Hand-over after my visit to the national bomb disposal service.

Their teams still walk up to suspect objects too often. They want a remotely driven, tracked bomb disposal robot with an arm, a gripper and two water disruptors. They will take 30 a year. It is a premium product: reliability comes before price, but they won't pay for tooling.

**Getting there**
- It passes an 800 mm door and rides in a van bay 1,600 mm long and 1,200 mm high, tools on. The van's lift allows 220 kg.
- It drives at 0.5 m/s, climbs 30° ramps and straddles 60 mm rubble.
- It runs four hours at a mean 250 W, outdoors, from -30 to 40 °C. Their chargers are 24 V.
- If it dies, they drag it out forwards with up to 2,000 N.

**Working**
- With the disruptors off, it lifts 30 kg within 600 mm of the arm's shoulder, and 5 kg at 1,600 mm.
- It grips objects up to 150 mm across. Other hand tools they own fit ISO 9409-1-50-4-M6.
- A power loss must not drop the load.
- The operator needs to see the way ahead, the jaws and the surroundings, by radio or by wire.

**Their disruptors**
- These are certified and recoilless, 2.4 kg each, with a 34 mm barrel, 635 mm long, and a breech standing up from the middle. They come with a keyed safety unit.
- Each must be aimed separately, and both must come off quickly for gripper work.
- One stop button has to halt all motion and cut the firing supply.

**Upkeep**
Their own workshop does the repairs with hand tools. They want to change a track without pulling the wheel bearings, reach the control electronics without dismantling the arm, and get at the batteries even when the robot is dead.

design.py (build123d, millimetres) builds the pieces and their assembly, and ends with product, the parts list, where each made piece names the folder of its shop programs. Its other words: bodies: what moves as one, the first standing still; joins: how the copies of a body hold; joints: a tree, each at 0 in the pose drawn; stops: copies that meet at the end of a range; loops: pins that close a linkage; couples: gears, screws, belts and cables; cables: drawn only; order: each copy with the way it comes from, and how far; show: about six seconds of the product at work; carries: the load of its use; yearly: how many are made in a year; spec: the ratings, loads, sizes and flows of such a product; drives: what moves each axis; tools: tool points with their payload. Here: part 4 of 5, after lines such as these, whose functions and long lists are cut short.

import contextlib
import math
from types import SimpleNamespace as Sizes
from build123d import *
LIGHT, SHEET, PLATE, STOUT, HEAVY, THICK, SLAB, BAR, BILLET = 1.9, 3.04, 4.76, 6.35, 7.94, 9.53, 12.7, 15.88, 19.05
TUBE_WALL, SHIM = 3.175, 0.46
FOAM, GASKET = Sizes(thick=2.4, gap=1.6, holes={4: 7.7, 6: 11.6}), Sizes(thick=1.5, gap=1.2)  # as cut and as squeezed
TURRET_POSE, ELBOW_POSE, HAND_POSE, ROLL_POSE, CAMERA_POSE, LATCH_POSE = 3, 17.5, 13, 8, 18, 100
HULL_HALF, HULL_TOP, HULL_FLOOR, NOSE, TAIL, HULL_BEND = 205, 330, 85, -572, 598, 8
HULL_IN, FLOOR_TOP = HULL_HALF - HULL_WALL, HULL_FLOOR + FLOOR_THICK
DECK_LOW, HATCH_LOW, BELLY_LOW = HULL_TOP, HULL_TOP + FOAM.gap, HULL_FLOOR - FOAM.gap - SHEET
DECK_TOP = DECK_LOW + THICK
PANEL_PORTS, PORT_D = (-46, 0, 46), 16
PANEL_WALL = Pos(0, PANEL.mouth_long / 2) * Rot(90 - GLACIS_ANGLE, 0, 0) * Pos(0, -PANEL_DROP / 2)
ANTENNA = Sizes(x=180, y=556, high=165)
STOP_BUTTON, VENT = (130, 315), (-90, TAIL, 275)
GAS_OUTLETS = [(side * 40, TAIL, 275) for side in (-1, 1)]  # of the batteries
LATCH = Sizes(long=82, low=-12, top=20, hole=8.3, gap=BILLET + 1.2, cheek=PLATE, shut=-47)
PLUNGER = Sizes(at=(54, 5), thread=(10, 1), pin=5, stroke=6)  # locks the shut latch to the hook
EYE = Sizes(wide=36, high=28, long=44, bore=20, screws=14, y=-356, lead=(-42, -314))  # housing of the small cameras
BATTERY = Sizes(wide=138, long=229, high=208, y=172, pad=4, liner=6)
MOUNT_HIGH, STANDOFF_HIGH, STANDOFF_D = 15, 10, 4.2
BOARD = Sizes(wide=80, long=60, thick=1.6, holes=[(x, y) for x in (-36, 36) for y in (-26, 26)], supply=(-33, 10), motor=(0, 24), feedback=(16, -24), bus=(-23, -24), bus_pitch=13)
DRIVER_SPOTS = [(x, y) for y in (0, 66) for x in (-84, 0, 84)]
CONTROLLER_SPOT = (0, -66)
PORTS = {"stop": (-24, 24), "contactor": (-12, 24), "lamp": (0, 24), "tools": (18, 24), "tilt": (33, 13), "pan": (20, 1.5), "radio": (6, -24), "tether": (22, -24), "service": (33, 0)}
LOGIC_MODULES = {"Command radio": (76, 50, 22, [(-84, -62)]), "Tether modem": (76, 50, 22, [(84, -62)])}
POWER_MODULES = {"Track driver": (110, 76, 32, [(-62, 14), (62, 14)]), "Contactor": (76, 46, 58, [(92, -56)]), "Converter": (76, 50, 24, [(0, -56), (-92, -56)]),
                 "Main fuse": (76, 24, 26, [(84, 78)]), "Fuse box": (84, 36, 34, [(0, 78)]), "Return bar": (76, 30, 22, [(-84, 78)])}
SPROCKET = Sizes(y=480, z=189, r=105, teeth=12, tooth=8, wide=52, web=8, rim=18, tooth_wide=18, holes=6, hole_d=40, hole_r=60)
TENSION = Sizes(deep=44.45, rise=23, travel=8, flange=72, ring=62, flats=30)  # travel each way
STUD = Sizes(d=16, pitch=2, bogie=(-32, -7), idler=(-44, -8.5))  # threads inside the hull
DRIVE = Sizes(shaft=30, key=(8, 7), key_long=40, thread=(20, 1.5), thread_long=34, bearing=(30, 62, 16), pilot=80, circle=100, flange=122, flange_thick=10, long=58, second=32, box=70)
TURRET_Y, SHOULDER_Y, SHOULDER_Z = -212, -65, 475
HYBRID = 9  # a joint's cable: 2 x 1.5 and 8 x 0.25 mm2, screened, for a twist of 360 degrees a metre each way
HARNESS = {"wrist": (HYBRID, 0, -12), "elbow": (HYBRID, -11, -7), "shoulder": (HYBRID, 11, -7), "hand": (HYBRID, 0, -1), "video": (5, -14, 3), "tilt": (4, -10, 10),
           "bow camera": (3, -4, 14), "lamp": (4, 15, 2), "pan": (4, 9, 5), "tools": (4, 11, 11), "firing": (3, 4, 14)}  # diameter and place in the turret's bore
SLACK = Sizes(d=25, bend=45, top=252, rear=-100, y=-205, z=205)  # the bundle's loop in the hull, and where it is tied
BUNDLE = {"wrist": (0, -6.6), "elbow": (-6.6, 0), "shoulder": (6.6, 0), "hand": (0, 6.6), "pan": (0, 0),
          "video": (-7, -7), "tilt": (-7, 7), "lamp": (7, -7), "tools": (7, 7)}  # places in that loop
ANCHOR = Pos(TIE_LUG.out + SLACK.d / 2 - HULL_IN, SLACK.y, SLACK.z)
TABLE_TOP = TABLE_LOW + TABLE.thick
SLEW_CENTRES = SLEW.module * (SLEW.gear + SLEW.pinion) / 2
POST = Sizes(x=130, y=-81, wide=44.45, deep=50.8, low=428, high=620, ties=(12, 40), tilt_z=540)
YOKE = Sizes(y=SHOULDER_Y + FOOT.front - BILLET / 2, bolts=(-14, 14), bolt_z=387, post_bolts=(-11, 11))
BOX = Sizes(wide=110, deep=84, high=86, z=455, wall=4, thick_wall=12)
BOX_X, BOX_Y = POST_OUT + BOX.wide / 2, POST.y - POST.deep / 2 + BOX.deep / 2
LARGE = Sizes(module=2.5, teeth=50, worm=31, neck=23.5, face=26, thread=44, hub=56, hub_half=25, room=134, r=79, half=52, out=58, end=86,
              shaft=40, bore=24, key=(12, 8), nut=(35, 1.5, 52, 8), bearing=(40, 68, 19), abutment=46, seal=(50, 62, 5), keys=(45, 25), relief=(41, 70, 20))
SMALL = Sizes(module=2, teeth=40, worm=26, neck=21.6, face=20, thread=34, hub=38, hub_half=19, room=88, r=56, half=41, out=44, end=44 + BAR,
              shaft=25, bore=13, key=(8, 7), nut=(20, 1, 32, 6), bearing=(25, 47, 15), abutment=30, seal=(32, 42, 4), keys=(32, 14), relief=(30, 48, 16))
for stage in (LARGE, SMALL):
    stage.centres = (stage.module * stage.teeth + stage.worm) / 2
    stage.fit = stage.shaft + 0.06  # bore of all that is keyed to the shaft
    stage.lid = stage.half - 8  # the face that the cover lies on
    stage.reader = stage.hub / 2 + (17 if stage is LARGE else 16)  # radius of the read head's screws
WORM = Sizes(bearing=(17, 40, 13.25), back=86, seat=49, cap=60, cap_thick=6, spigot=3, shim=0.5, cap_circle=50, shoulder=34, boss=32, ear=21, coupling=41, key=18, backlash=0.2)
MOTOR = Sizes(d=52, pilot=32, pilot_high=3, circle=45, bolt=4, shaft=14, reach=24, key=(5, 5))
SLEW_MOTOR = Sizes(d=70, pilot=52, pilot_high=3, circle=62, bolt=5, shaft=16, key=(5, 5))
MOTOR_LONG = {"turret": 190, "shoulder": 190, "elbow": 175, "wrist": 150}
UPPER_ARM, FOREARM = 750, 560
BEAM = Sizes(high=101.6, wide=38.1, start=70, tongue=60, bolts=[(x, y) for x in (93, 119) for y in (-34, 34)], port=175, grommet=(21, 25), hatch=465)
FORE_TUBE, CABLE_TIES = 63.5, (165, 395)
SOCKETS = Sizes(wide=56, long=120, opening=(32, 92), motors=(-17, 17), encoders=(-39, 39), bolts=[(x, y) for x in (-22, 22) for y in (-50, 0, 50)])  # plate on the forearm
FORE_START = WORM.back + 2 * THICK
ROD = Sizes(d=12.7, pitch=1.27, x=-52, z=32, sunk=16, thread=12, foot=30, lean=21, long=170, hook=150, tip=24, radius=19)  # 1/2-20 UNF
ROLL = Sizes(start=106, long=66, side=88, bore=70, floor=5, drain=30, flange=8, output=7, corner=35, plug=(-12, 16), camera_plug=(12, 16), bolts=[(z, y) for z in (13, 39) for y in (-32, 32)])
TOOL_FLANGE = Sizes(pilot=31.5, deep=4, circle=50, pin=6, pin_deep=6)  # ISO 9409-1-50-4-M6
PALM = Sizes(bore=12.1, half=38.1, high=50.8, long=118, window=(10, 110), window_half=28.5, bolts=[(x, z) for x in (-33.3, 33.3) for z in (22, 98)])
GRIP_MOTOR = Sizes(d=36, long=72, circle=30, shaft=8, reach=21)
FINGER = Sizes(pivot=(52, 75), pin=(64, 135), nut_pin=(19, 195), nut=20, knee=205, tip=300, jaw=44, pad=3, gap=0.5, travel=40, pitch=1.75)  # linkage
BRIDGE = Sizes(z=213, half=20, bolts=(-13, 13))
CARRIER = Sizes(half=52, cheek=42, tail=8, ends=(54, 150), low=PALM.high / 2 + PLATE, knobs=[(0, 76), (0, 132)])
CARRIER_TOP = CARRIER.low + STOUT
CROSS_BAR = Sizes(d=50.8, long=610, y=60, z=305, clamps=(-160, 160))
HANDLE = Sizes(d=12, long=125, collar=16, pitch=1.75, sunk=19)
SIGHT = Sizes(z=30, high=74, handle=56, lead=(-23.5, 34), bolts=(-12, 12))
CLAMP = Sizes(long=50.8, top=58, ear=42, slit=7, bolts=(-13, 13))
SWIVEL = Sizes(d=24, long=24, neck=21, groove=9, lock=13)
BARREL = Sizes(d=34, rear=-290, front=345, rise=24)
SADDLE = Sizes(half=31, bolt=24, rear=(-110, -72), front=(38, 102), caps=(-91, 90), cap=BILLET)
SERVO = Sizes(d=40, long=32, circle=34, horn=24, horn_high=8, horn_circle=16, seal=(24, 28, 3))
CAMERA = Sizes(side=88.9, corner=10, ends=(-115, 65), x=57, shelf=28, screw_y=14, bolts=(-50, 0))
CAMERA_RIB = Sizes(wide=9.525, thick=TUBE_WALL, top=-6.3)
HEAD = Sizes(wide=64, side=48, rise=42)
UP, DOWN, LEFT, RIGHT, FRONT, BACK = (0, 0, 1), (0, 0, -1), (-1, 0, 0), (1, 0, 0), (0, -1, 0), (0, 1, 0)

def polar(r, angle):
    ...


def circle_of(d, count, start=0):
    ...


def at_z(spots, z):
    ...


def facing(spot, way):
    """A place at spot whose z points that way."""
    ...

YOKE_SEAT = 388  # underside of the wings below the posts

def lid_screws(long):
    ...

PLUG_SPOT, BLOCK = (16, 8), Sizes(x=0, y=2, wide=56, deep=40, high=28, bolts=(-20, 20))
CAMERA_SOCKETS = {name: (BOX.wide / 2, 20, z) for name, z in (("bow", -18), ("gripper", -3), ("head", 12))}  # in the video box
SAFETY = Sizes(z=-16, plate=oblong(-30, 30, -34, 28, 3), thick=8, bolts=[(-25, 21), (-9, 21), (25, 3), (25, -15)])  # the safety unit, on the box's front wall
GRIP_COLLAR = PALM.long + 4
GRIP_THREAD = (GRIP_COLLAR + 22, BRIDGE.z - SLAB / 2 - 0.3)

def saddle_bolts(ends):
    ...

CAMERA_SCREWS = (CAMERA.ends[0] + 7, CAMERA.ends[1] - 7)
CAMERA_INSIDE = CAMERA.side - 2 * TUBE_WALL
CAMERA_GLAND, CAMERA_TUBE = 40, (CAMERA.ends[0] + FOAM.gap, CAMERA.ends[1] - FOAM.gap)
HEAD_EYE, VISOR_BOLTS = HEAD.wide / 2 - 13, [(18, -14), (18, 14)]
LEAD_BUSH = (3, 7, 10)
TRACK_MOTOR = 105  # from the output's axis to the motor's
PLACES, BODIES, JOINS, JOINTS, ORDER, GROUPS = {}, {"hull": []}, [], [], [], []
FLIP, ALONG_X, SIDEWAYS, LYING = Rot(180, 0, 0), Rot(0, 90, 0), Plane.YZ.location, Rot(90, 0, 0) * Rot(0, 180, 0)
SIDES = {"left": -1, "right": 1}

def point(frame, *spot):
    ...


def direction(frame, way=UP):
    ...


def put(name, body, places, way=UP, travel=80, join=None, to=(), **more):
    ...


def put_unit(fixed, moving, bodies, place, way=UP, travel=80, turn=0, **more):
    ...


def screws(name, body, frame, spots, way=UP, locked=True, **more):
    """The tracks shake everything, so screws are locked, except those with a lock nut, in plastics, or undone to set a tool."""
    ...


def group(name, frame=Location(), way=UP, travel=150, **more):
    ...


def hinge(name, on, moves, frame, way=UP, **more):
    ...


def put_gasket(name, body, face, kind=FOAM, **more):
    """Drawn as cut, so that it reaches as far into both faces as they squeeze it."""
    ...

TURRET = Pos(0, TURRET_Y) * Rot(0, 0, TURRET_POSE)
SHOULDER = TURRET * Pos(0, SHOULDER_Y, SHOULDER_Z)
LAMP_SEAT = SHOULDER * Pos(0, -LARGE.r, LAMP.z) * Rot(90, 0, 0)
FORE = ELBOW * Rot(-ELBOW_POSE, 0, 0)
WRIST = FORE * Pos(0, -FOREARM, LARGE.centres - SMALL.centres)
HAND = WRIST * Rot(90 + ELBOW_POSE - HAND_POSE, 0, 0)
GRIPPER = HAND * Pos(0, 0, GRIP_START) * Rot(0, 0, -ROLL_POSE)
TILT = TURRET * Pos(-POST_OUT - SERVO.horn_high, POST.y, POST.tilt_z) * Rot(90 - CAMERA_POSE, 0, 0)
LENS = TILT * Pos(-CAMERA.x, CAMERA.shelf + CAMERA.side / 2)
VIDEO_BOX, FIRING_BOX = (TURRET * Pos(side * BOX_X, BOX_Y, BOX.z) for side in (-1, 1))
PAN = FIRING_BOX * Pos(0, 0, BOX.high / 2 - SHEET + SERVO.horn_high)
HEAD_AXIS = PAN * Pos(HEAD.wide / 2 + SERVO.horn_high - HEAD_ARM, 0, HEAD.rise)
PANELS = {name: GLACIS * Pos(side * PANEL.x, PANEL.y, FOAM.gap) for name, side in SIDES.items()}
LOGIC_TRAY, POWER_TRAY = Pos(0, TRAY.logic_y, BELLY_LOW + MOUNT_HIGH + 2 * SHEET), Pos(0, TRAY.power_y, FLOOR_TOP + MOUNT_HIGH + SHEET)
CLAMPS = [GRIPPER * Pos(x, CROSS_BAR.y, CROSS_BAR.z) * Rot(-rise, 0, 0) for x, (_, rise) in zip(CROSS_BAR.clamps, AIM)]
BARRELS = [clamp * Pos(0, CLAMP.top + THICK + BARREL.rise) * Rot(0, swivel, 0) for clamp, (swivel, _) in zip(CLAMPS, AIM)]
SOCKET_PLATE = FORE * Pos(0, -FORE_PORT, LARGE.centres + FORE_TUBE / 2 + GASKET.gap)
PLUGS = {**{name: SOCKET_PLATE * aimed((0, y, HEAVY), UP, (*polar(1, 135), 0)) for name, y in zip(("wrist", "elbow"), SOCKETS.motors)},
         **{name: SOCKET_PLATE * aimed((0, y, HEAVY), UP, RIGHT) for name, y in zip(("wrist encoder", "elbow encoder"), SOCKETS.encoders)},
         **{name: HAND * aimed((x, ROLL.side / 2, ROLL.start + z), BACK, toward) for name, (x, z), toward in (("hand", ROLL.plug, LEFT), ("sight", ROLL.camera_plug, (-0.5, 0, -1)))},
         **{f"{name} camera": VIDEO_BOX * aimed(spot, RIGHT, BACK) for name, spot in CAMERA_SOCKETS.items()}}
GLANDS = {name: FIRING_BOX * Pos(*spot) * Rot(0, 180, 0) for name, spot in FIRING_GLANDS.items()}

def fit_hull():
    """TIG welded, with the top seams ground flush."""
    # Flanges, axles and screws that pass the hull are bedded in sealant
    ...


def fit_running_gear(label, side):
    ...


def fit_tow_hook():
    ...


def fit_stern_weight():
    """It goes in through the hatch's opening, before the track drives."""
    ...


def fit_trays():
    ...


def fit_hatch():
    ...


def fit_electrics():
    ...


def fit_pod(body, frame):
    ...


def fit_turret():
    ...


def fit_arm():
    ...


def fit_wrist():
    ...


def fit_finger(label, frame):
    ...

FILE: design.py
def fit_gripper():
    half, nut = PALM.high / 2, GRIPPER * Pos(0, 0, FINGER.nut_pin[1])
    top, bottom = (GRIPPER * turn * Pos(0, half) * LYING for turn in (Location(), Rot(0, 0, 180)))
    bridge_bolts = [(x, BRIDGE.z) for x in BRIDGE.bolts]
    put("Gripper body", "gripper", GRIPPER)
    for x, y in circle_of(TOOL_FLANGE.circle, 4, 45):
        put("Cap screw M6x20, thread lock", "gripper", GRIPPER * Pos(x, y, PALM.window[0]), path=[(0, 0, 30), (0, 70, 0)])
    put_unit("Gripper gearmotor", "Gripper gearmotor output", ("gripper", "gripper screw"), GRIPPER * Pos(0, 0, PALM.window[1]), path=[(0, 0, -GRIP_MOTOR.reach - 0.5), (0, 70, 0)])
    screws("Countersunk screw M3x14", "gripper", GRIPPER, at_z(circle_of(GRIP_MOTOR.circle, 4), PALM.long))
    put("Thrust bearing", "gripper", GRIPPER * Pos(0, 0, PALM.long))
    put("Gripper screw", "gripper screw", GRIPPER)
    screws("Set screw M5x8", "gripper screw", GRIPPER, [(11.5, 0, GRIP_COLLAR + 5)], RIGHT)
    put("Gripper nut", "gripper nut", nut)
    with group("screw bridge", GRIPPER):
        bridge = put("Screw bridge", "gripper", GRIPPER * Pos(0, 0, BRIDGE.z))
        put("Screw bush", "gripper", GRIPPER * Pos(0, 0, BRIDGE.z - SLAB / 2), join="press", to=bridge)
    hinge("grip", "gripper", "gripper screw", nut, range=[0, GRIP_TURN])
    JOINTS.append({"name": "gripper nut", "type": "slide", "on": "gripper", "moves": "gripper nut", "at": point(nut), "axis": direction(nut)})
    fit_finger("right", GRIPPER)
    fit_finger("left", GRIPPER * Rot(0, 0, 180))
    put("Gripper plate", "gripper", bottom)
    post = GRIPPER * Pos(0, CARRIER.low, SIGHT.z) * Rot(-90, 0, 0)
    with group("top plate", top):
        plate = put("Gripper plate", "gripper", top)
        put("Clinch nut M6", "gripper", [top * Pos(*spot) * FLIP for spot in CARRIER.knobs], UP, 20, "press", plate)
        put("Lead bush", "gripper", top * Pos(*SIGHT.lead), join="press", to=plate)
        put("Sight post", "gripper", post)
        screws("Countersunk screw M5x16", "gripper", top, [(0, SIGHT.z + u, 0) for u in SIGHT.bolts], DOWN)
    for place in (bottom, top):
        screws("Cap screw M5x16", "gripper", place, at_z(PALM.bolts + bridge_bolts, PLATE))
    put("Carrier handle", "gripper", post * facing((-EYE.wide / 2 - 1, 0, SIGHT.handle), LEFT))
    fit_pod("gripper", post * Pos(0, 0, SIGHT.high))


def fit_tools():
    """For work with the gripper the two knobs are undone, and the carrier comes off forward with its tools; the camera stays."""
    base, bar = GRIPPER * Pos(0, CARRIER.low) * LYING, GRIPPER * Pos(0, CROSS_BAR.y, CROSS_BAR.z) * ALONG_X
    with group("tool carrier", base, path=[(0, 0, 6), (0, 320, 0)]):
        plate = put("Carrier base", "gripper", base)
        cheeks = [put("Carrier cheek", "gripper", GRIPPER * Pos(x, 0, 0) * Rot(0, -90, 0), BACK, join="weld", to=plate) for x in (-CARRIER.cheek, CARRIER.cheek + STOUT)]
        tube = put("Cross bar", "gripper", bar, LEFT, join="weld", to=cheeks)
    put("Star knob", "gripper", [base * Pos(*spot, STOUT) for spot in CARRIER.knobs])
    for (label, side), collar, barrel in zip(SIDES.items(), CLAMPS, BARRELS):
        clamp, cradle = collar * ALONG_X, barrel * Pos(0, -BARREL.rise - THICK) * LYING
        put("Bar clamp", "gripper", clamp, (0, 0, side), 200, "clamp", tube)  # aimed by hand before its screws and the swivel's lock are tightened; no joints
        screws("Cap screw M6x30", "gripper", clamp, [(CLAMP.ear, CLAMP.slit / 2 + 12, z) for z in CLAMP.bolts], BACK, locked=False)
        put("Bar plug", "gripper", bar * facing((0, 0, side * CROSS_BAR.long / 2), (0, 0, side)), join="press", to=tube)
        with group(f"{label} cradle", cradle):
            put("Cradle plate", "gripper", cradle)
            for name in ("Rear saddle", "Front saddle"):
                put(name, "gripper", barrel, BACK)
            screws("Button screw M6x18", "gripper", cradle, at_z(saddle_bolts(SADDLE.rear) + saddle_bolts(SADDLE.front), 0), DOWN)
            put("Swivel pin", "gripper", cradle, DOWN)
            screws("Countersunk screw M10x30", "gripper", cradle, [(0, 0, THICK)])
        disruptor = put("Disruptor", "gripper", barrel, BACK)
        put("Barrel cap", "gripper", [barrel * Pos(0, 0, z) for z in SADDLE.caps], BACK, join="clamp", to=disruptor)
        screws("Cap screw M6x30", "gripper", barrel, [(u * SADDLE.bolt, 15, z) for u in (-1, 1) for z in SADDLE.caps], BACK, locked=False)
        lock = clamp * facing((0, CLAMP.top - SWIVEL.lock, 0), DOWN)
        with group(f"{label} swivel lock", lock, travel=40):
            screws("Cap screw M8x20", "gripper", lock, [(0, 0, SWIVEL.neck / 2 + 20)], locked=False)
            put("Jam nut", "gripper", lock * Pos(0, 0, CLAMP.long / 2), DOWN)


def put_servo(bodies, place, way=UP, turn=0):
    return put_unit("Camera servo", "Camera servo horn", bodies, place, way, turn=turn)

def fit_post(name, side):
    post = TURRET * Pos(side * POST.x, POST.y, POST.low)
    with group(name.lower(), post, (side, 0, 0)):
        put(name, "turret", post)
        if side < 0:
            servo = post * Pos(-POST.wide / 2, 0, POST.tilt_z - POST.low) * Rot(0, -90, 0)
            put_servo(("turret", "main camera"), servo, turn=CAMERA_POSE)
            screws("Cap screw M3x14", "turret", servo, at_z(circle_of(SERVO.circle, 2), 5 - POST.wide), DOWN)
            hinge("camera tilt", "turret", "main camera", servo, range=[-86, 24])
        put("Video box" if side < 0 else "Firing box", "turret", VIDEO_BOX if side < 0 else FIRING_BOX, (side, 0, 0))
        screws("Cap screw M6x45", "turret", post, [(side * (10 - POST.wide / 2), 4, z) for z in POST.ties], (-side, 0, 0))
    screws("Cap screw M6x55", "turret", TURRET, [(side * POST.x + x, YOKE.y, YOKE_SEAT) for x in YOKE.post_bolts], DOWN)


def fit_main_camera():
    lid = VIDEO_BOX * Pos(0, BOX.deep / 2 + GASKET.gap + SHEET) * Rot(90, 0, 0)
    put_gasket("Video box gasket", "turret", lid * Pos(0, 0, SHEET), GASKET, way=DOWN)
    with group("video encoder", lid, DOWN):
        put("Video box lid", "turret", lid)
        put("Video encoder", "turret", lid * Pos(0, 0, SHEET))
        screws("Button screw M4x10", "turret", lid, [(-20, 0, 0), (20, 0, 0)], DOWN)
    screws("Button screw M4x10", "turret", lid, at_z(lid_screws(BOX.high), 0), DOWN)
    put("Elbow plug", "turret", VIDEO_BOX * Pos(PLUG_SPOT[0], -BOX.deep / 2, PLUG_SPOT[1]) * Rot(90, 0, 0))
    put("Sensor plug", "turret", [PLUGS[f"{name} camera"] for name in CAMERA_SOCKETS], travel=20)
    block = VIDEO_BOX * Pos(BLOCK.x, BLOCK.y, -BOX.high / 2)
    put("Junction block", "turret", block, BACK)
    screws("Cap screw M5x30", "turret", block, [(x, 12, 6 - BLOCK.high) for x in BLOCK.bolts], DOWN)
    put("Cable gland", "turret", block * facing((BLOCK.wide / 2, -4, -BLOCK.high / 2), RIGHT), travel=12)
    body, half = "main camera", CAMERA.side / 2
    with group(body, TILT, LEFT):
        tube = put("Camera tube", body, LENS)
        for side in (-1, 1):
            put("Camera rib", body, LENS * Pos(side * (half + CAMERA_RIB.thick / 2), CAMERA_RIB.top - CAMERA_RIB.wide / 2), (side, 0, 0), join="glue", to=tube)
        put("Zoom camera", body, LENS, UP, 160)
        put("Camera bracket", body, TILT, FRONT)
        screws("Button screw M5x16", body, LENS, [(0, -half - PLATE, z) for z in CAMERA.bolts], FRONT)
        put("Cable gland", body, LENS * facing((0, -half, CAMERA_GLAND), FRONT))
        put("Gland nut", body, LENS * facing((0, -CAMERA_INSIDE / 2, CAMERA_GLAND), BACK), route=[direction(LENS, (0, 6, 0)), direction(LENS, (0, 0, 60))])
        for z, turn in zip(CAMERA_TUBE, (FLIP, Location())):
            put_gasket("Camera gasket", body, LENS * Pos(0, 0, z) * turn)
        put("Camera back", body, LENS * Pos(0, 0, CAMERA.ends[0]) * Rot(0, 180, 0))
        bezel = put("Camera bezel", body, LENS * Pos(0, 0, CAMERA.ends[1]))
        put("Camera window", body, LENS * Pos(0, 0, CAMERA.ends[1] + 3), join="glue", to=bezel)
        put("Camera hood", body, LENS, BACK)
        for side in (-1, 1):
            screws("Button screw M4x12", body, LENS, [(side * (half + LIGHT), CAMERA.screw_y, z) for z in CAMERA_SCREWS], (side, 0, 0))
    screws("Cap screw M3x10", body, TILT, [(-PLATE, y, z) for y, z in circle_of(SERVO.horn_circle, 4, 45)], LEFT)


def fit_camera_head():
    wall, lid = FIRING_BOX * Pos(0, BOX.wall - BOX.deep / 2), PAN * Pos(0, 0, -SERVO.horn_high)
    servo = HEAD_AXIS * Pos(-HEAD.wide / 2, 0, 0) * Rot(0, -90, 0)
    put("Safety unit", "turret", wall, UP, 100)
    screws("Button screw M4x10", "turret", wall, [(x, -BOX.wall, z) for x, z in SAFETY.bolts], FRONT)
    put("Cable gland", "turret", list(GLANDS.values()), travel=15)
    put_gasket("Firing box gasket", "turret", lid * Pos(0, 0, -GASKET.gap), GASKET)
    with group("pan drive", lid):
        put("Pan seal", "turret", lid, join="press", to=put("Firing box lid", "turret", lid))
        put_servo(("turret", "head yoke"), lid, DOWN)
        screws("Button screw M3x8", "turret", lid, at_z(circle_of(SERVO.circle, 2), SHEET))
        yoke = put("Head yoke", "head yoke", PAN)
        put("Lead bush", "head yoke", PAN * Pos(0, 0, SHEET - LEAD_BUSH[2]), join="press", to=yoke)  # shuts the servo's bore round the camera's lead
        screws("Button screw M3x8", "head yoke", PAN, at_z(circle_of(SERVO.horn_circle, 4, 45), SHEET))
        with group("camera head", PAN):
            housing = put("Head housing", "camera head", HEAD_AXIS)
            put_servo(("camera head", "head yoke"), servo)
            screws("Cap screw M3x30", "camera head", servo, at_z(circle_of(SERVO.circle, 2), 6.5 - HEAD.wide), DOWN)
            put("Bullet camera", "camera head", HEAD_AXIS * facing((HEAD_EYE, -HEAD.side / 2 - 8, 0), FRONT), join="glue", to=housing)
            put("Head visor", "camera head", HEAD_AXIS * Pos(0, 0, HEAD.side / 2))
            screws("Button screw M3x8", "camera head", HEAD_AXIS, at_z(VISOR_BOLTS, HEAD.side / 2 + SHEET))
        screws("Button screw M3x8", "head yoke", servo, at_z(circle_of(SERVO.horn_circle, 4, 45), SERVO.horn_high + SHEET))
    screws("Button screw M4x10", "turret", lid, at_z(lid_screws(BOX.deep + 24), SHEET))
    hinge("head pan", "turret", "head yoke", lid, range=[-178, 178])
    hinge("head tilt", "head yoke", "camera head", servo, range=[-40, 70])


def fit_yoke():
    yoke = TURRET * Pos(0, YOKE.y, 0)
    with group("yoke", yoke, FRONT, 420):
        put("Yoke", "turret", yoke)
        fit_post("Camera post", -1)
        fit_post("Head post", 1)
        fit_main_camera()
        fit_camera_head()
    screws("Cap screw M8x25", "turret", yoke, [(x, 8.5 - BILLET / 2, YOKE.bolt_z) for x in YOKE.bolts], FRONT)


WHEELS, WORM_DRIVES, STOP_BLOCKS, STOPS, LOOPS = {}, {}, {}, [], []
PINION_RISE = 15.5  # above its motor's face
GRIP_TURN = round(360 * FINGER.travel / FINGER.pitch)
fit_hull()
fit_tow_hook()
fit_stern_weight()
fit_trays()
for label, side in SIDES.items():
    fit_running_gear(label, side)
fit_electrics()
fit_turret()
fit_hatch()
fit_arm()
fit_wrist()
fit_gripper()
fit_yoke()
fit_tools()


# ---------------------------------------------------------------- cables


def on(body, frame, *spots):
    return [(body, Vector(point(frame, *spot))) for spot in spots]


def in_hull(*spots):
    return on("hull", Location(), *spots)


def on_turret(*spots):
    return on("turret", TURRET, *spots)


def cable(d, *runs, finish="black rubber"):
    bodies, spots = zip(*[spot for run in runs for spot in run])
    legs = [(b - a) / (b - a).length ** 2 for a, b in zip(spots, spots[1:])]
    ways = [(a + b).normalized() for a, b in zip(legs[:1] + legs, legs + legs[-1:])]
    CABLES.append({"d": d, "finish": finish, "through": [[body, list(spot), list(way)] for body, spot, way in zip(bodies, spots, ways)]})


def jumper(d, start, end, rise=0, finish="black rubber"):
    """An arch between two terminals that face up."""
    a, b = Vector(start), Vector(end)
    top = max(a.Z, b.Z) + 5 * d + rise
    cable(d, in_hull(a, *[(p.X, p.Y, top) for p in (a + (b - a) * 0.3, a + (b - a) * 0.7)], b), finish=finish)


def plug(board, socket):
    return point(LOGIC_TRAY, board[0] + socket[0], board[1] + socket[1], STANDOFF_HIGH - SHEET + BOARD.thick)


def terminal(module, copy=0, x=0, y=0):
    tray, (_, _, high, spots) = (LOGIC_TRAY, LOGIC_MODULES[module]) if module in LOGIC_MODULES else (POWER_TRAY, POWER_MODULES[module])
    return point(tray, spots[copy][0] + x, spots[copy][1] + y, high)


def rising(spot, high=25):
    return spot, (spot[0], spot[1], spot[2] + high)


def behind_port(label, k, deep=16, x=0):
    return on("hull", PANELS[label] * PANEL_WALL, (PANEL_PORTS[k] + x, 0, -deep), (PANEL_PORTS[k] + x, 0, -deep - 12))


def slack_loop(start, name):
    """From a plug on the logic tray to the harness tie, then to the rear and round to the turret's axis."""
    r, half, level = SLACK.bend, ANCHOR.position.X / 2, Rot(90, 0, 0)
    frames = [*[ANCHOR * Pos(r, -10) * Rot(0, 0, turn) * Pos(r, 0) * level for turn in (250, 215)],
              *[ANCHOR * Pos(0, y) * Rot(0, 0, 180) * level for y in (-10, 0, 10)],
              *[Pos(half, SLACK.rear, SLACK.top + (SLACK.z - SLACK.top) * turn / 180) * Rot(0, 0, turn) * Pos(-half, 0) * level for turn in (180, 135, 90, 45, 0)],
              *[Pos(0, TURRET_Y + r, SLACK.top + r) * Rot(turn, 0, 0) * Pos(0, -r) for turn in (90, 45, 0)]]
    loop, foot = [Vector(point(frame, *BUNDLE[name])) for frame in frames], start[-1][1]
    return in_hull(foot + (loop[0] - foot).normalized() * 28 + (0, 0, 24), *loop)


def up_the_turret(start, name, *onward):
    """A lead from the hull through the slewing ring and the harness seal, and out at the back of the shoulder's foot. Its free length below the seal takes the turret's twist."""
    d, x, y = HARNESS[name]
    slack = slack_loop(start, name) if name in BUNDLE else in_hull((x - SLACK.d, TURRET_Y + y, SLACK.top))
    bend = [(x, 26 + u, TABLE_TOP + 1 + v) for u, v in (polar(26 - y, turn) for turn in (180, 135, 95))]
    cable(d, start, slack, on_turret((x, y, DECK_TOP), (x, y, TABLE_TOP - 9), (x, y, TABLE_TOP - 4), *bend), *onward)


def into_plug(body, name, big=False):
    reach, high = (42, 17) if big else (18, 13)
    return on(body, PLUGS[name], (0, -reach - 8, high), (0, -reach, high))


def into_firing_box(name, *end):
    return on("turret", GLANDS[name], (8, 44, 32), (0, 14, 38), (0, 0, 22), (0, 0, -10)) + on("turret", FIRING_BOX, *end)


def off(spot):
    return in_hull(*rising(spot))


def motor_lead(*joints):
    """The start of a hybrid cable. Its encoder and brake cores, and those of a second joint, branch off to plugs of their own."""
    first, *others = boards = [DRIVER_SPOTS[("elbow", "wrist", "turret", "roll", "grip", "shoulder").index(joint)] for joint in joints]
    for board in boards:
        jumper(4, plug(board, BOARD.feedback), plug(board, BOARD.motor), 6)
    for board in others:
        jumper(5, plug(board, BOARD.motor), plug(first, BOARD.motor), 6)
    return off(plug(first, BOARD.motor))


def lay_power():
    top, front, rear, x = FLOOR_TOP + BATTERY.high + 9, BATTERY.y - 90, BATTERY.y + 90, BATTERY.wide / 2
    cable(8, in_hull((-x, rear, top), (0, rear + 10, top + 3), (x, rear, top)))
    cable(8, in_hull((x, front, top), (x, 40, top - 4), (x, 17, 250)), off(terminal("Main fuse", 0, -16))[::-1], finish=LIVE)
    cable(8, in_hull((-x, front, top), (-x, 40, top - 4), (-x, 20, 250)), off(terminal("Return bar", 0, 20, 8))[::-1])
    cable(8, off(terminal("Main fuse", 0, 16)), in_hull((112, -30, 225), (146, -150, 255), (146, -280, 260)), behind_port("right", 1, 30 + LIGHT, 7)[::-1], finish=LIVE)
    cable(8, behind_port("right", 1, 30 + LIGHT, -7), in_hull((48, -280, 255), (46, -190, 245)), off(terminal("Contactor", 0, -16, -12))[::-1], finish=LIVE)
    jumper(7, terminal("Contactor", 0, -18, 12), terminal("Fuse box", 0, 20, 8), 12, LIVE)
    jumper(3, terminal("Contactor", 0, -8, -12), terminal("Fuse box", 0, 4, 10), 44, LIVE)
    jumper(3.5, terminal("Main fuse", 0, 8, 6), terminal("Fuse box", 0, 27, 12), 6, LIVE)
    for k, side in enumerate(SIDES.values()):
        jumper(7, terminal("Contactor", 0, 16 * k, 12), terminal("Track driver", k, -16, 26), 0, LIVE)
        jumper(7, terminal("Return bar", 0, 20 * k - 20, 8), terminal("Track driver", k, 16 - 44 * k, -8))
        motor = SPROCKET.y - TRACK_MOTOR
        cable(9, in_hull(*rising(terminal("Track driver", k, 36 * side, 20), 12), (side * 150, 22, 205), (side * 168, 130, 250), (side * 168, 310, 292),
                         (side * 102, motor - 14, 288), (side * 90, motor, SPROCKET.z + 56)))
        jumper(3, terminal("Fuse box", 0, -10 - 12 * k, 10), terminal("Converter", k, 14, 14), 14, LIVE)
        jumper(3, terminal("Return bar", 0, 10 - 20 * k, 8), terminal("Converter", k, 4, 14), 20)
    for k, board in enumerate(DRIVER_SPOTS):
        jumper(3.5, terminal("Fuse box", 0, 8 * k - 24, -8), plug(board, (BOARD.supply[0], BOARD.supply[1] + 2.5)), 44 + 4 * k, LIVE)
        jumper(3.5, terminal("Return bar", 0, 7 * k - 22, -8), plug(board, (BOARD.supply[0], BOARD.supply[1] - 2.5)), 30 + 4 * k)
    for side, (u, _, z) in zip(SIDES.values(), GAS_OUTLETS):  # hoses that lead the batteries' gas out of the hull
        cable(7, in_hull((side * x, BATTERY.y + BATTERY.long / 2, 286), (side * x, 330, 286), (u, 520, z), (u, TAIL - 20, z)), finish=WHITE)
    for u, end, finish in ((2.5, terminal("Fuse box", 0, 26, -8), LIVE), (-2.5, terminal("Return bar", 0, 21, -8), "black rubber")):
        cable(3.5, behind_port("right", 2, x=u), in_hull((160 + u, -330, 275), (160 + u, -150, 275 + u), (70, -50, 250 + u)), off(end)[::-1], finish=finish)


def lay_signals():
    chain = [plug(board, BOARD.bus) for board in (CONTROLLER_SPOT, *DRIVER_SPOTS[2::-1], *DRIVER_SPOTS[3:])]
    for a, b in zip(chain, chain[1:]):
        jumper(3, (a[0] + BOARD.bus_pitch, *a[1:]), b, 12)
    cable(3, in_hull(*rising((chain[-1][0] + BOARD.bus_pitch, *chain[-1][1:])), (140, -250, 175), (140, -80, 175), *rising(terminal("Track driver", 1, 30, -10), 12)[::-1]))
    jumper(3, terminal("Track driver", 1, -34, 4), terminal("Track driver", 0, 34, 4))
    jumper(4, terminal("Converter", 1, -14, -14), plug(CONTROLLER_SPOT, BOARD.supply), 30)
    cable(3, off(plug(CONTROLLER_SPOT, PORTS["contactor"])), in_hull((30, -280, 210), (48, -180, 216)), off(terminal("Contactor", 0, -24))[::-1])
    jumper(3, plug(CONTROLLER_SPOT, PORTS["radio"]), terminal("Command radio", 0, 16), 6)
    jumper(3, plug(CONTROLLER_SPOT, PORTS["tether"]), terminal("Tether modem", 0, -16), 6)
    cable(4, in_hull(*rising((*STOP_BUTTON, HATCH_LOW + SHEET - 40), -10), (90, 322, 262), (-60, 326, 270), (-150, 316, 300), (-176, 260, 308), (-176, 50, 306), (-140, -150, 235), (-90, -340, 200),
                     *rising(plug(CONTROLLER_SPOT, PORTS["stop"]))[::-1]))
    for side in (-1, 1):
        cable(3, in_hull((side * ANTENNA.x, ANTENNA.y, HULL_TOP - 9), (side * ANTENNA.x, ANTENNA.y - 4, 305), (side * 186, 500, 290), (side * 186, 440, 290),
                         (side * 186, 0, 290), (side * 178, -250, 250), (side * 160, -320, 232), (side * 70 - 60, -400, 190), *rising(terminal("Command radio", 0, 8 * side - 12))[::-1]))
    cable(3, behind_port("right", 0), in_hull((60, -370, 250), *rising(terminal("Tether modem", 0, 8))[::-1]))
    cable(3, behind_port("left", 1), in_hull((-98, -370, 250), *rising(terminal("Command radio", 0, 4, 16))[::-1]))
    cable(3, behind_port("left", 2), in_hull((-50, -370, 250), *rising(plug(CONTROLLER_SPOT, PORTS["service"]))[::-1]))
    jumper(5, terminal("Tether modem", 0, -8, -16), terminal("Command radio", 0, 16, -16), 20)
    jumper(4, terminal("Converter", 0, -14, -14), terminal("Tether modem", 0, 18, 16), 40)
    eye = DECK_TOP + EYE.high / 2
    up_the_turret(in_hull((0, EYE.y + 12, eye), (-2, EYE.y + 24, eye), (-16, EYE.y + 33, eye), (-34, EYE.y + 39, eye - 2), *[(*EYE.lead, z) for z in (DECK_TOP + 2, DECK_TOP - 1, DECK_LOW - 3, 300)],
                          (-38, -296, 225), (-20, -245, 205)), "bow camera", on_turret((-36, 62, 398), (-110, 40, 404), (-138, 2, 428)), into_plug("turret", "bow camera"))


def lay_turret():
    rear = WORM.back + THICK + MOTOR_LONG["shoulder"]
    up_the_turret(motor_lead("shoulder"), "shoulder",
                  on("turret", SHOULDER, (11, 200, -52), (4, 305, -14), (0, 336, 42), (0, 312, LARGE.centres - 2), (0, rear, LARGE.centres)))
    cable(HYBRID, motor_lead("turret"), in_hull((SLEW_CENTRES, TURRET_Y - 70, 166), (SLEW_CENTRES, TURRET_Y + 1 - MOTOR.d / 2, 166)))
    x, y, z = BLOCK.x - BOX_X, BOX_Y + BLOCK.y - 4, BOX.z - BOX.high / 2 - BLOCK.high / 2
    up_the_turret(off(terminal("Tether modem", 0, -8, 16)), "video",
                  on_turret((-50, 50, 398), (-92, 0, z - 3), (x + 84, y + 5, z), (x + 54, y, z), (x + 16, y, z), (x, y, z + 16), (x, y - 2, BOX.z - 18), (x, y + 15, BOX.z)))
    up_the_turret(off(plug(CONTROLLER_SPOT, PORTS["tilt"])), "tilt",
                  on_turret((-50, 56, 406), (-108, 10, 414), (-122, -26, 500), (-POST.x, -48, POST.tilt_z), (-POST.x, POST.y + SERVO.d / 2, POST.tilt_z)))
    x, y, z = PLUG_SPOT[0] - BOX_X, BOX_Y - BOX.deep / 2, BOX.z + PLUG_SPOT[1]
    cable(4, on_turret((x, y + 8, z), (x, y + 30, z - 2), (x, y + BOX.deep - 30, z - 4)))
    cable(6, on("main camera", LENS, (0, -25, CAMERA_GLAND), (0, -CAMERA.side / 2 - 26, CAMERA_GLAND)),
          on_turret((-236, -121, 501), (-261, -128, 446), (-244, -126, 402), (x - 16, y - 17, z - 71), (x, y - 17, z - 50), (x, y - 17, z - 42)))
    for x, y, z in CAMERA_SOCKETS.values():
        cable(3, on("turret", VIDEO_BOX, (x - 8, y, z), (x - 16, y, z), (28, y, 0.8 * z)))
    servo, unit = BOX.high / 2 - SHEET - SERVO.long, BOX.wall + 30 - BOX.deep / 2
    for name, out, end in (("pan", 66, [(22, 14, -8), (12, 8, servo)]), ("tools", 60, [(11, 10, -14), (11, unit, -12)])):
        up_the_turret(off(plug(CONTROLLER_SPOT, PORTS[name])), name, on_turret((60, out, 394), (160, out - 16, 388)), into_firing_box(name, *end))
    cable(3, on("camera head", HEAD_AXIS, (HEAD_EYE, -2, 0), (HEAD_EYE, 24, 0), (HEAD_EYE, 42, -3)), on("head yoke", PAN, (14, 42, 16), (3, 12, 12), (0, 0, 3), (0, 0, -14)),
          into_firing_box("head camera", (-18, 12, -12), (0, 0, servo - 6), (0, 0, servo))[::-1],
          on_turret((130, 44, 390), (40, 82, 386), (-60, 78, 386), (-126, 40, 410), (-140, 6, 456)), into_plug("turret", "head camera"))
    up_the_turret(off(plug(CONTROLLER_SPOT, PORTS["lamp"])), "lamp",  # its loop bows forward, inboard of the right beam's sweep and below it
                  on_turret((44, 50, 412), (80, 0, 412), (88, -62, 414), (88, -96, 417), (70, -156, 411), (49, -220, 426), (48, -236, 458), (49, -208, 484), (49, -172, 488)),
                  on("turret", LAMP_SEAT, (46, -22, 9), (33, -9, 4.5), (18, -7, 4.5), (4, -4, 5)))
    cable(3, from_encoder("turret", SHOULDER * SIDEWAYS, LARGE), on("turret", SHOULDER, (14, 170, 20), (0, rear - 30, 38), (0, rear - 18, LARGE.centres - 22)))


def from_encoder(body, housing, stage):
    z = stage.hub_half - 5
    return on(body, housing, (stage.reader + 4, 0, z + 2), *[(x, 0, z) for x in (stage.room / 2 + 4, stage.room / 2 + 10, WORM.back - 4, WORM.back + 2, FORE_START)])


def along_the_arm(u, v, row):
    """Through the left beam at (u, v) in the bundle, round the elbow's loop, and towards the first tie in that row. The loop is long enough to wrap the hub with the elbow full open."""
    x, half, first, second = -LARGE.out - BEAM.wide / 2 + u, BEAM.high / 2, BEAM.port, UPPER_ARM - BEAM.port
    beam = [(first + 110, -88 - v), (first + 34, -94 - v), (first - v, -half - 8), (first - v, 10 - half), (first + 50, v), (second - 50, v), (second - v, half - 10), (second - v, half + 6),
            (second + 34, half + 40 + v), (UPPER_ARM - 70, half + 22 + v), (UPPER_ARM - 10, half + 15 + v), (UPPER_ARM + 40, half + 14 + v)]
    loop = [(x, 42 - v, 104), (x, 0, 128 - v), (x + 6, -60, 112 - v), (u - 62, -112, LARGE.centres + row + 10)]
    return on("upper arm", SHOULDER, *[(x, y, z) for y, z in beam]) + on("forearm", FORE, *loop)


def under_tie(k, d, row, side=-1):
    return on("forearm", FORE, *[(side * (FORE_TUBE + d + 0.2) / 2, y - CABLE_TIES[k], LARGE.centres + row) for y in (8, 0, -8)])


def lay_arm():
    """Three hybrid cables and the sight's lead, with a slack loop at each joint and a plug at each far end."""
    x, top = -LARGE.out - BEAM.wide / 2, LARGE.centres + FORE_TUBE / 2
    onward = {"elbow": on("forearm", FORE, (-46, -206, top + 2)) + into_plug("forearm", "elbow", True),
              "wrist": on("forearm", FORE, (-52, -216, top - 16), (-54, -250, top + 14)) + into_plug("forearm", "wrist", True),
              "hand": under_tie(1, HYBRID, -5) + on("forearm", FORE, (-64, FORE_START - FOREARM, top - 42))
              + on("hand", HAND, (x - 4, 8, 0), (x - 12, 44, ROLL.start - 36), (x - 8, 58, ROLL.start + 2)) + into_plug("hand", "hand", True)}
    for (name, end), (u, v), row in zip(onward.items(), circle_of(10.6, 3, 90), (14, 4.5, -5)):
        start = motor_lead("roll", "grip") if name == "hand" else motor_lead(name)
        up_the_turret(start, name, on_turret((u - 8, 130, 396 - v), (u - 14, 235, 390 - v), (-44, 272 + u, 388 - v)), along_the_arm(u, v, row), under_tie(0, HYBRID, row), end)
    cable(4, into_plug("turret", "gripper camera")[::-1], on_turret((-134, 14, 440), (-104, 60, 412), (-30, 130, 408), (-14, 235, 398), (-44, 272, 396)), along_the_arm(0, -8, -12),
          under_tie(0, 4, -12), under_tie(1, 4, -12), on("forearm", FORE, (-60, FORE_START - FOREARM, top - 50)),
          on("hand", HAND, (x + 4, 4, 0), (x + 6, 46, ROLL.start - 36), (-46, 58, ROLL.start - 12), (-16, 60, ROLL.start - 14)), into_plug("hand", "sight"))
    cable(3, from_encoder("forearm", FORE * Rot(0, 0, 180) * SIDEWAYS, LARGE), on("forearm", FORE, (10, -126, 22), (37, -140, 52)), under_tie(0, 3, 0, 1),
          on("forearm", FORE, (38, -226, top - 8)), into_plug("forearm", "elbow encoder"))
    cable(3, from_encoder("forearm", WRIST * SIDEWAYS, SMALL), on("forearm", FORE, (36, -428, 46)), under_tie(1, 3, 0, 1)[::-1],
          on("forearm", FORE, (38, -354, top - 6)), into_plug("forearm", "wrist encoder"))
    for way, motor, encoder in zip((-1, 1), SOCKETS.motors, SOCKETS.encoders):
        cable(5, on("forearm", SOCKET_PLATE, (0, motor, 0), (0, 7 * way, -20), (0, 22 * way, -36)))
        cable(2, on("forearm", SOCKET_PLATE, (0, encoder, 0), (0, (motor + encoder) / 2, -7), (0, motor + 4 * way, 0)))
    for d, (x, z) in ((5, ROLL.plug), (3, ROLL.camera_plug)):
        cable(d, on("hand", HAND, (x, ROLL.side / 2 - 8, ROLL.start + z), (x, 22, ROLL.start + z)))
    cable(3, on("gripper", GRIPPER, (-5.5, 0, -12), (-3, 0, -4), (-2, 0, 14), (-6, 0, PALM.window[1] - GRIP_MOTOR.long)))
    x, z, eye = -SIGHT.lead[0], SIGHT.lead[1], CARRIER.low + SIGHT.high + EYE.high / 2
    cable(3, on("gripper", GRIPPER, (5.5, 0, -12), (3, 0, -4), (3, 0, 10), (14, 4, z - 5), (x, 20, z), (x, CARRIER_TOP + 10, z), (x, eye - 24, 4), (10, eye - 2, -8), (0, eye, 5), (0, eye, SIGHT.z - 12)))
    cable(2, on("camera head", HEAD_AXIS, (HEAD_EYE - 3, -2, 0), (HEAD_EYE - 10, 7, 0), (SERVO.long - HEAD.wide / 2, 7, 0)))


def lay_tool_leads():
    """The long one hangs in front of the bow, with slack for work ahead of the robot; it is unplugged before the turret turns to the rear."""
    spare = [(-20, -850, 5), (110, -830, 5), (190, -860, 5), (160, -925, 5), (20, -930, 5), (-110, -900, 5)]  # a bight on the ground, for the arm at full stretch
    cable(6, on("gripper", BARRELS[0], (22, 0, 15), (50, -4, 15)), on("gripper", GRIPPER, (-50, 128, 310), (10, 90, 342), (56, 10, 346)),
          in_hull((82, -540, 610), (82, -545, 440), (90, -560, 345), (112, -605, 264), (116, -630, 193), (60, -680, 112), (-7, -740, 44), (-83, -800, 5), *spare, (-161, -830, 5),
                  (-198, -780, 42), (-233, -700, 97), (-247, -640, 158), (-200, -590, 228)),
          on("hull", PANELS["left"] * PANEL_WALL, (PANEL_PORTS[0] - 12, -4, 112), (PANEL_PORTS[0], 0, 56)), finish=WHITE)
    cable(4, on("gripper", BARRELS[1], (-22, 12, -20), (-50, 14, -22)),
          on("gripper", GRIPPER, (40, 138, 250), (76, 84, 190), (131, 44, 128), (135, -15, 117), (187, -59, 118), (258, -71, 127), (265, -22, 138), (212, 42, 150), (100, 104, 236), (-40, 122, 280)),
          on("gripper", BARRELS[0], (50, -6, 0), (22, 0, 0)), finish=WHITE)
    up_the_turret(behind_port("left", 0) + in_hull((-125, -340, 260), (-40, -250, 205)), "firing",
                  on_turret((60, 54, 390), (150, 36, 388)), into_firing_box("firing", (-11, 10, -20), (-11, BOX.wall + 30 - BOX.deep / 2, -20)))


CABLES, LIVE, WHITE = [], "red plastic", "#e9e6dc plastic"
lay_power()
lay_signals()
lay_turret()
lay_arm()
lay_tool_leads()


# ---------------------------------------------------------------- the product

SHEET_ALLOY, ALLOY, HARD_ALLOY, BRONZE, EPDM, SPONGE = "aluminium 5052-H32", "aluminium 6061-T6", "aluminium 7075-T6", "phosphor bronze", "rubber EPDM", "foam"  # the foam is closed-cell EPDM
STEEL, SHAFT_STEEL, STAINLESS = "structural steel S355", "alloy steel 42CrMo4", "stainless steel 304"
BLACK, DARK, GREY, SILVER, PALE = "#25282c paint", "#55595d paint", "#8f9497 paint", "#aeb1b6 paint", "#d3d6dc paint"
ORANGE, RED_ORANGE, OLIVE = "#f0902c paint", "#ea6c22 paint", "#585436 paint"
BARE, ZINC, OILED, SHINY, RUBBER = "aluminium", "zinc steel", "blackened steel", "stainless steel", "black rubber"
PITCH = {3: 0.5, 4: 0.7, 5: 0.8, 6: 1, 8: 1.25, 10: 1.5, 12: 1.75}
SLEWING_RING = "sealed four-point slewing bearing 100 x 200 x 23"
INDEX_PLUNGER = "spring-loaded index plunger M10x1, pin 5, stroke 6"
MOTORS = {
    "track": "DC gear motor 24 V 400 W 3000 rpm, flat gearbox 68:1 with hollow shaft, output 75 N m, 500-line encoder, brake 4 N m, suppressed",
    "turret": "DC planetary gear motor 24 V 80 W 3000 rpm, size 70, 300:1, output 40 N m, tapered roller bearings for 3500 N radial, slip clutch 50 N m, absolute multi-turn output encoder, brake 0.4 N m, suppressed",
    "shoulder": "sealed DC planetary gear motor 24 V 250 W 5000 rpm, 74:1, output 26 N m, slip clutch, encoder, brake 1 N m, suppressed",
    "elbow": "sealed DC planetary gear motor 24 V 240 W 6000 rpm, 74:1, output 21 N m, slip clutch, encoder, brake 1 N m, suppressed",
    "wrist": "sealed DC planetary gear motor 24 V 160 W 6000 rpm, 66:1, output 12 N m, slip clutch, encoder, brake 0.4 N m, suppressed",
    "roll": "sealed hollow strain wave actuator 24 V 40 W, 450:1, output 25 N m, cross roller bearing, absolute encoder, brake 0.2 N m, 12-way slip ring, flange with pin hole 6 H7",
    "grip": "sealed DC planetary gear motor 24 V 50 W 10000 rpm, 150:1, output 5 N m, encoder, suppressed",
    "camera": "sealed hollow servo actuator 12 V 5 W, 3 N m, with absolute encoder and self-locking gearbox",
}


def made(folder, material, finish, **more):
    return {"folder": folder, "material": material, "finish": finish, **more}


def bought(name, finish=None, grams=None, material="steel", **more):
    return {"bought": name, **({"finish": finish, "grams": grams, "material": material} if finish else {}), **more}


def male(d, pitch, start, end):
    return {"male": True, "d": d, "pitch": pitch, "from": [0, 0, start], "to": [0, 0, end]}


def female(d, pitch, start, end):
    return {**male(d, pitch, start, end), "male": False}


def tapped(d, spots, deep, way=UP, pitch=None):
    return [{"male": False, "d": d, "pitch": pitch or PITCH[d], "from": list(spot), "to": list(Vector(spot) - Vector(way) * deep)} for spot in spots]


def drive(joint, by, rated, peak, speed, brake=True):
    return {"joint": joint, "by": by, "rated": rated, "peak": peak, "speed": speed, "brake": brake}


def copies(name, piece):
    return [place * piece for place in PLACES[name]]


MOTOR_THREADS, SLEW_THREADS = (tapped(head.bolt, at_z(circle_of(head.circle, 4, 45), 0), 10) for head in (MOTOR, SLEW_MOTOR))
PIECES = {
    "Floor plate": made("floor_plate", SHEET_ALLOY, BLACK),
    "Battery frame": made("battery_frame", SHEET_ALLOY, BLACK),
    "Hull side": made("hull_side", ALLOY, BLACK),
    "Bow plate": made("bow_plate", SHEET_ALLOY, BLACK),
    "Stern plate": made("stern_plate", SHEET_ALLOY, BLACK),
    "Top frame": made("top_frame", SHEET_ALLOY, BLACK),
    "Stern weight": made("stern_weight", STEEL, BLACK),
    "Belly cover": made("belly_cover", SHEET_ALLOY, BLACK),
    "Belly gasket": made("belly_gasket", SPONGE, RUBBER),
    "Hatch gasket": made("hatch_gasket", SPONGE, RUBBER),
    "Hatch cover": made("hatch_cover", SHEET_ALLOY, GREY),
    "Turret deck": made("turret_deck", ALLOY, BLACK),
    "Panel frame": made("panel_frame", SHEET_ALLOY, PALE),
    "Panel gasket": made("panel_gasket", SPONGE, RUBBER),
    "Panel tray": made("panel_tray", SHEET_ALLOY, PALE),
    "Panel cheek": made("panel_cheek", SHEET_ALLOY, PALE),
    "Hook plate": made("hook_plate", STEEL, OLIVE),
    "Tow hook": made("tow_hook", STEEL, OLIVE),
    "Hook latch": made("hook_latch", "mild steel S235", OLIVE, threads=tapped(PLUNGER.thread[0], [(*PLUNGER.at, -LATCH.gap / 2 - LATCH.cheek)], LATCH.cheek, DOWN, PLUNGER.thread[1])),
    "Camera pod": made("camera_pod", ALLOY, PALE),
    "Battery pad": made("battery_pad", EPDM, RUBBER),
    "Battery liner": made("battery_liner", SPONGE, RUBBER),
    "Battery strap": made("battery_strap", SHEET_ALLOY, BARE),
    "Logic tray": made("logic_tray", SHEET_ALLOY, BARE),
    "Power tray": made("power_tray", SHEET_ALLOY, BARE),
    "Joint driver board": made("driver_board", "FR4", "green plastic"),
    "Controller board": made("controller_board", "FR4", "green plastic"),
    "Road wheel": made("road_wheel", ALLOY, GREY),
    "Idler wheel": made("idler_wheel", ALLOY, GREY),
    "Wheel hub": made("wheel_hub", ALLOY, GREY),
    "Bearing spacer": made("bearing_spacer", ALLOY, BARE),
    "Hub cap": made("hub_cap", ALLOY, GREY),
    "Wheel axle": made("wheel_axle", STEEL, BLACK),
    "Idler axle": made("idler_axle", SHAFT_STEEL, ZINC, threads=[male(STUD.d, STUD.pitch, *STUD.idler)]),
    "Tension block": made("tension_block", ALLOY, BARE, threads=tapped(10, [(-25, TENSION.rise, -TENSION.deep / 2)], 38, LEFT) + [female(STUD.d, STUD.pitch, 0, -TENSION.deep)]),
    "Bogie beam": made("bogie_beam", STEEL, BLACK),
    "Bogie boss": made("bogie_boss", STEEL, BLACK),
    "Bogie pin": made("bogie_pin", SHAFT_STEEL, ZINC),
    "Bogie stop": made("bogie_stop", ALLOY, BLACK),
    "Stop pad": made("stop_pad", EPDM, RUBBER),
    "Sprocket": made("sprocket", HARD_ALLOY, "dark grey hard anodised aluminium"),
    "Drive shaft": made("drive_shaft", SHAFT_STEEL, OILED),
    "Drive housing": made("drive_housing", ALLOY, BLACK),
    "Track rail": made("track_rail", ALLOY, BARE),
    "Track skid": made("track_skid", "acetal (POM)", "black plastic"),
    "Rail standoff": made("rail_standoff", ALLOY, BLACK),
    "Turret table": made("turret_table", ALLOY, BLACK),
    "Turret lug": made("turret_lug", ALLOY, BLACK),
    "Turret stop": made("turret_stop", ALLOY, BLACK),
    "Harness seal": made("harness_seal", EPDM, RUBBER),
    "Harness lug": made("harness_lug", SHEET_ALLOY, BLACK),
    "Turret gear": made("turret_gear", SHAFT_STEEL, OILED),
    "Turret pinion": made("turret_pinion", SHAFT_STEEL, OILED),
    "Turret motor mount": made("turret_motor_mount", ALLOY, BARE),
    "Yoke": made("yoke", ALLOY, DARK),
    "Camera post": made("camera_post", ALLOY, RED_ORANGE),
    "Head post": made("head_post", ALLOY, RED_ORANGE),
    "Video box": made("video_box", ALLOY, ORANGE),
    "Video box lid": made("video_box_lid", SHEET_ALLOY, ORANGE),
    "Video box gasket": made("video_box_gasket", EPDM, RUBBER),

    "Firing box gasket": made("firing_box_gasket", EPDM, RUBBER),
    "Junction block": made("junction_block", ALLOY, RED_ORANGE),
    "Firing box": made("firing_box", ALLOY, ORANGE),
    "Firing box lid": made("firing_box_lid", SHEET_ALLOY, ORANGE),
    "Lamp housing": made("lamp_housing", "ASA", "#b4b7ba plastic"),
    "Shoulder housing": made("shoulder_housing", ALLOY, DARK),
    "Shoulder roof": made("shoulder_roof", SHEET_ALLOY, GREY),
    "Elbow housing": made("elbow_housing", ALLOY, GREY, threads=tapped(ROD.d, [(ROD.x, LARGE.centres + WORM.boss, ROD.z)], ROD.sunk + 2, BACK, ROD.pitch)),
    "Wrist housing": made("wrist_housing", ALLOY, BLACK),
    "Large cover": made("large_cover", ALLOY, DARK),
    "Small cover": made("small_cover", ALLOY, BLACK),
    "Large shim": made("large_shim", STAINLESS, SHINY),
    "Small shim": made("small_shim", STAINLESS, SHINY),
    "Worm coupling": made("worm_coupling", SHAFT_STEEL, OILED),
    "Worm cap": made("worm_cap", ALLOY, DARK),
    "Large shaft": made("large_shaft", SHAFT_STEEL, OILED),
    "Small shaft": made("small_shaft", SHAFT_STEEL, OILED),
    "Large sleeve": made("large_sleeve", STAINLESS, SHINY),
    "Small sleeve": made("small_sleeve", STAINLESS, SHINY),
    "Motor plate": made("motor_plate", ALLOY, BLACK),
    "Shoulder hub": made("arm_hub", HARD_ALLOY, BLACK),
    "Elbow hub": made("arm_hub", HARD_ALLOY, GREY),
    "Arm beam": made("arm_beam", ALLOY, ORANGE),
    "Hand hole cover": made("hand_hole_cover", SHEET_ALLOY, BLACK),
    "Cable drum": made("cable_drum", ALLOY, BLACK),
    "Drum bracket": made("drum_bracket", ALLOY, GREY),
    "Guide rod": made("guide_rod", STAINLESS, SHINY, threads=[male(ROD.d, ROD.pitch, ROD.thread, -ROD.sunk)]),
    "Forearm tube": made("forearm_tube", ALLOY, BLACK),
    "Forearm flange": made("forearm_flange", ALLOY, BLACK),
    "Socket plate": made("socket_plate", ALLOY, BLACK),
    "Socket gasket": made("socket_gasket", EPDM, RUBBER),
    "Wrist cheek": made("wrist_cheek", HARD_ALLOY, BLACK),
    "Roll housing": made("roll_housing", ALLOY, BLACK),
    "Roll gasket": made("roll_gasket", SPONGE, RUBBER),
    "Gripper body": made("gripper_body", ALLOY, BLACK),
    "Gripper plate": made("gripper_plate", HARD_ALLOY, BLACK),
    "Gripper screw": made("gripper_screw", SHAFT_STEEL, OILED, threads=[male(12, FINGER.pitch, *GRIP_THREAD)]),
    "Gripper nut": made("gripper_nut", BRONZE, "bronze", threads=tapped(12, [(0, 0, FINGER.nut / 2)], FINGER.nut)),
    "Screw bridge": made("screw_bridge", ALLOY, BLACK),
    "Gripper link": made("gripper_link", STEEL, ZINC),
    "Link pin": made("link_pin", SHAFT_STEEL, OILED),
    "Finger pin": made("finger_pin", SHAFT_STEEL, OILED),
    "Finger": made("finger", STEEL, BLACK),
    "Finger bush": made("finger_bush", BRONZE, "bronze"),
    "Jaw": made("jaw", ALLOY, RED_ORANGE),
    "Jaw pad": made("jaw_pad", EPDM, RUBBER),
    "Carrier base": made("carrier_base", ALLOY, BLACK),
    "Carrier cheek": made("carrier_cheek", ALLOY, BLACK),
    "Cross bar": made("cross_bar", ALLOY, BLACK),
    "Sight post": made("sight_post", ALLOY, DARK, threads=tapped(HANDLE.d, [(-EYE.wide / 2 - 1, 0, SIGHT.handle)], HANDLE.sunk + 3, LEFT)),
    "Carrier handle": made("carrier_handle", SHAFT_STEEL, BLACK, threads=[male(HANDLE.d, HANDLE.pitch, -3.5, -HANDLE.sunk)]),
    "Bar clamp": made("bar_clamp", ALLOY, ORANGE),
    "Swivel pin": made("swivel_pin", STAINLESS, SHINY),
    "Cradle plate": made("cradle_plate", ALLOY, GREY),
    "Rear saddle": made("rear_saddle", ALLOY, ORANGE),
    "Front saddle": made("front_saddle", ALLOY, ORANGE),
    "Barrel cap": made("barrel_cap", ALLOY, ORANGE),
    "Camera bracket": made("camera_bracket", SHEET_ALLOY, RED_ORANGE),
    "Camera tube": made("camera_tube", ALLOY, SILVER, threads=tapped(12, [(0, -CAMERA.side / 2, CAMERA_GLAND)], TUBE_WALL, FRONT, 1.5)),
    "Camera rib": made("camera_rib", ALLOY, SILVER),
    "Camera gasket": made("camera_gasket", SPONGE, RUBBER),
    "Camera bezel": made("camera_bezel", ALLOY, PALE),
    "Camera back": made("camera_back", ALLOY, SILVER),
    "Camera hood": made("camera_hood", SHEET_ALLOY, SILVER),
    "Head yoke": made("head_yoke", SHEET_ALLOY, DARK),
    "Head housing": made("head_housing", ALLOY, GREY),
    "Head visor": made("head_visor", SHEET_ALLOY, SILVER),
    "Track": bought("endless rubber track 115 x 57.3 x 46 with drive lugs, 24 steel cords of 1.2, breaking load 30 kN", "#8a5c40 rubber", 4400, "rubber"),
    # Matched worm gear sets, with bores and journals finished by their supplier
    "Large worm wheel": bought("throated worm wheel of a matched set 50:1, module 2.5, aluminium bronze CuAl10Fe5Ni5", "bronze", 1900, "bronze"),
    "Small worm wheel": bought("throated worm wheel of a matched set 40:1, module 2, aluminium bronze CuAl10Fe5Ni5", "bronze", 790, "bronze"),
    "Large worm": bought("case-hardened and ground worm shaft of a matched set 50:1, module 2.5", "steel", 495),
    "Small worm": bought("case-hardened and ground worm shaft of a matched set 40:1, module 2", "steel", 315),
    "Track gearmotor": bought(MOTORS["track"], DARK, 7400, "aluminium", threads=tapped(8, at_z(circle_of(DRIVE.circle, 4, 45), 0), 18)),
    "Track gearmotor output": bought(MOTORS["track"], "steel", 500),
    "Turret gearmotor": bought(MOTORS["turret"], BLACK, 2300, threads=SLEW_THREADS),
    "Turret gearmotor output": bought(MOTORS["turret"], "steel", 120),
    "Shoulder gearmotor": bought(MOTORS["shoulder"], BLACK, 1750, threads=MOTOR_THREADS),
    "Shoulder gearmotor output": bought(MOTORS["shoulder"], "steel", 70),
    "Elbow gearmotor": bought(MOTORS["elbow"], BLACK, 1600, threads=MOTOR_THREADS),
    "Elbow gearmotor output": bought(MOTORS["elbow"], "steel", 70),
    "Wrist gearmotor": bought(MOTORS["wrist"], BLACK, 1300, threads=MOTOR_THREADS),
    "Wrist gearmotor output": bought(MOTORS["wrist"], "steel", 70),
    "Roll actuator": bought(MOTORS["roll"], BLACK, 750, "aluminium"),
    "Roll actuator output": bought(MOTORS["roll"], SHINY, 250, "stainless steel", threads=tapped(6, at_z(circle_of(TOOL_FLANGE.circle, 4, 45), ROLL.flange + ROLL.output), 13)),
    "Gripper gearmotor": bought(MOTORS["grip"], "steel", 380, threads=tapped(3, at_z(circle_of(GRIP_MOTOR.circle, 4), 0), 8)),
    "Gripper gearmotor output": bought(MOTORS["grip"], "steel", 15),
    "Camera servo": bought(MOTORS["camera"], BLACK, 110, "aluminium", threads=tapped(3, at_z(circle_of(SERVO.circle, 2), 0), 7) + tapped(3, at_z(circle_of(SERVO.circle, 2), -SERVO.long), 9, DOWN)),
    "Camera servo horn": bought(MOTORS["camera"], BARE, 20, "aluminium", threads=tapped(3, at_z(circle_of(SERVO.horn_circle, 4, 45), SERVO.horn_high), 8)),
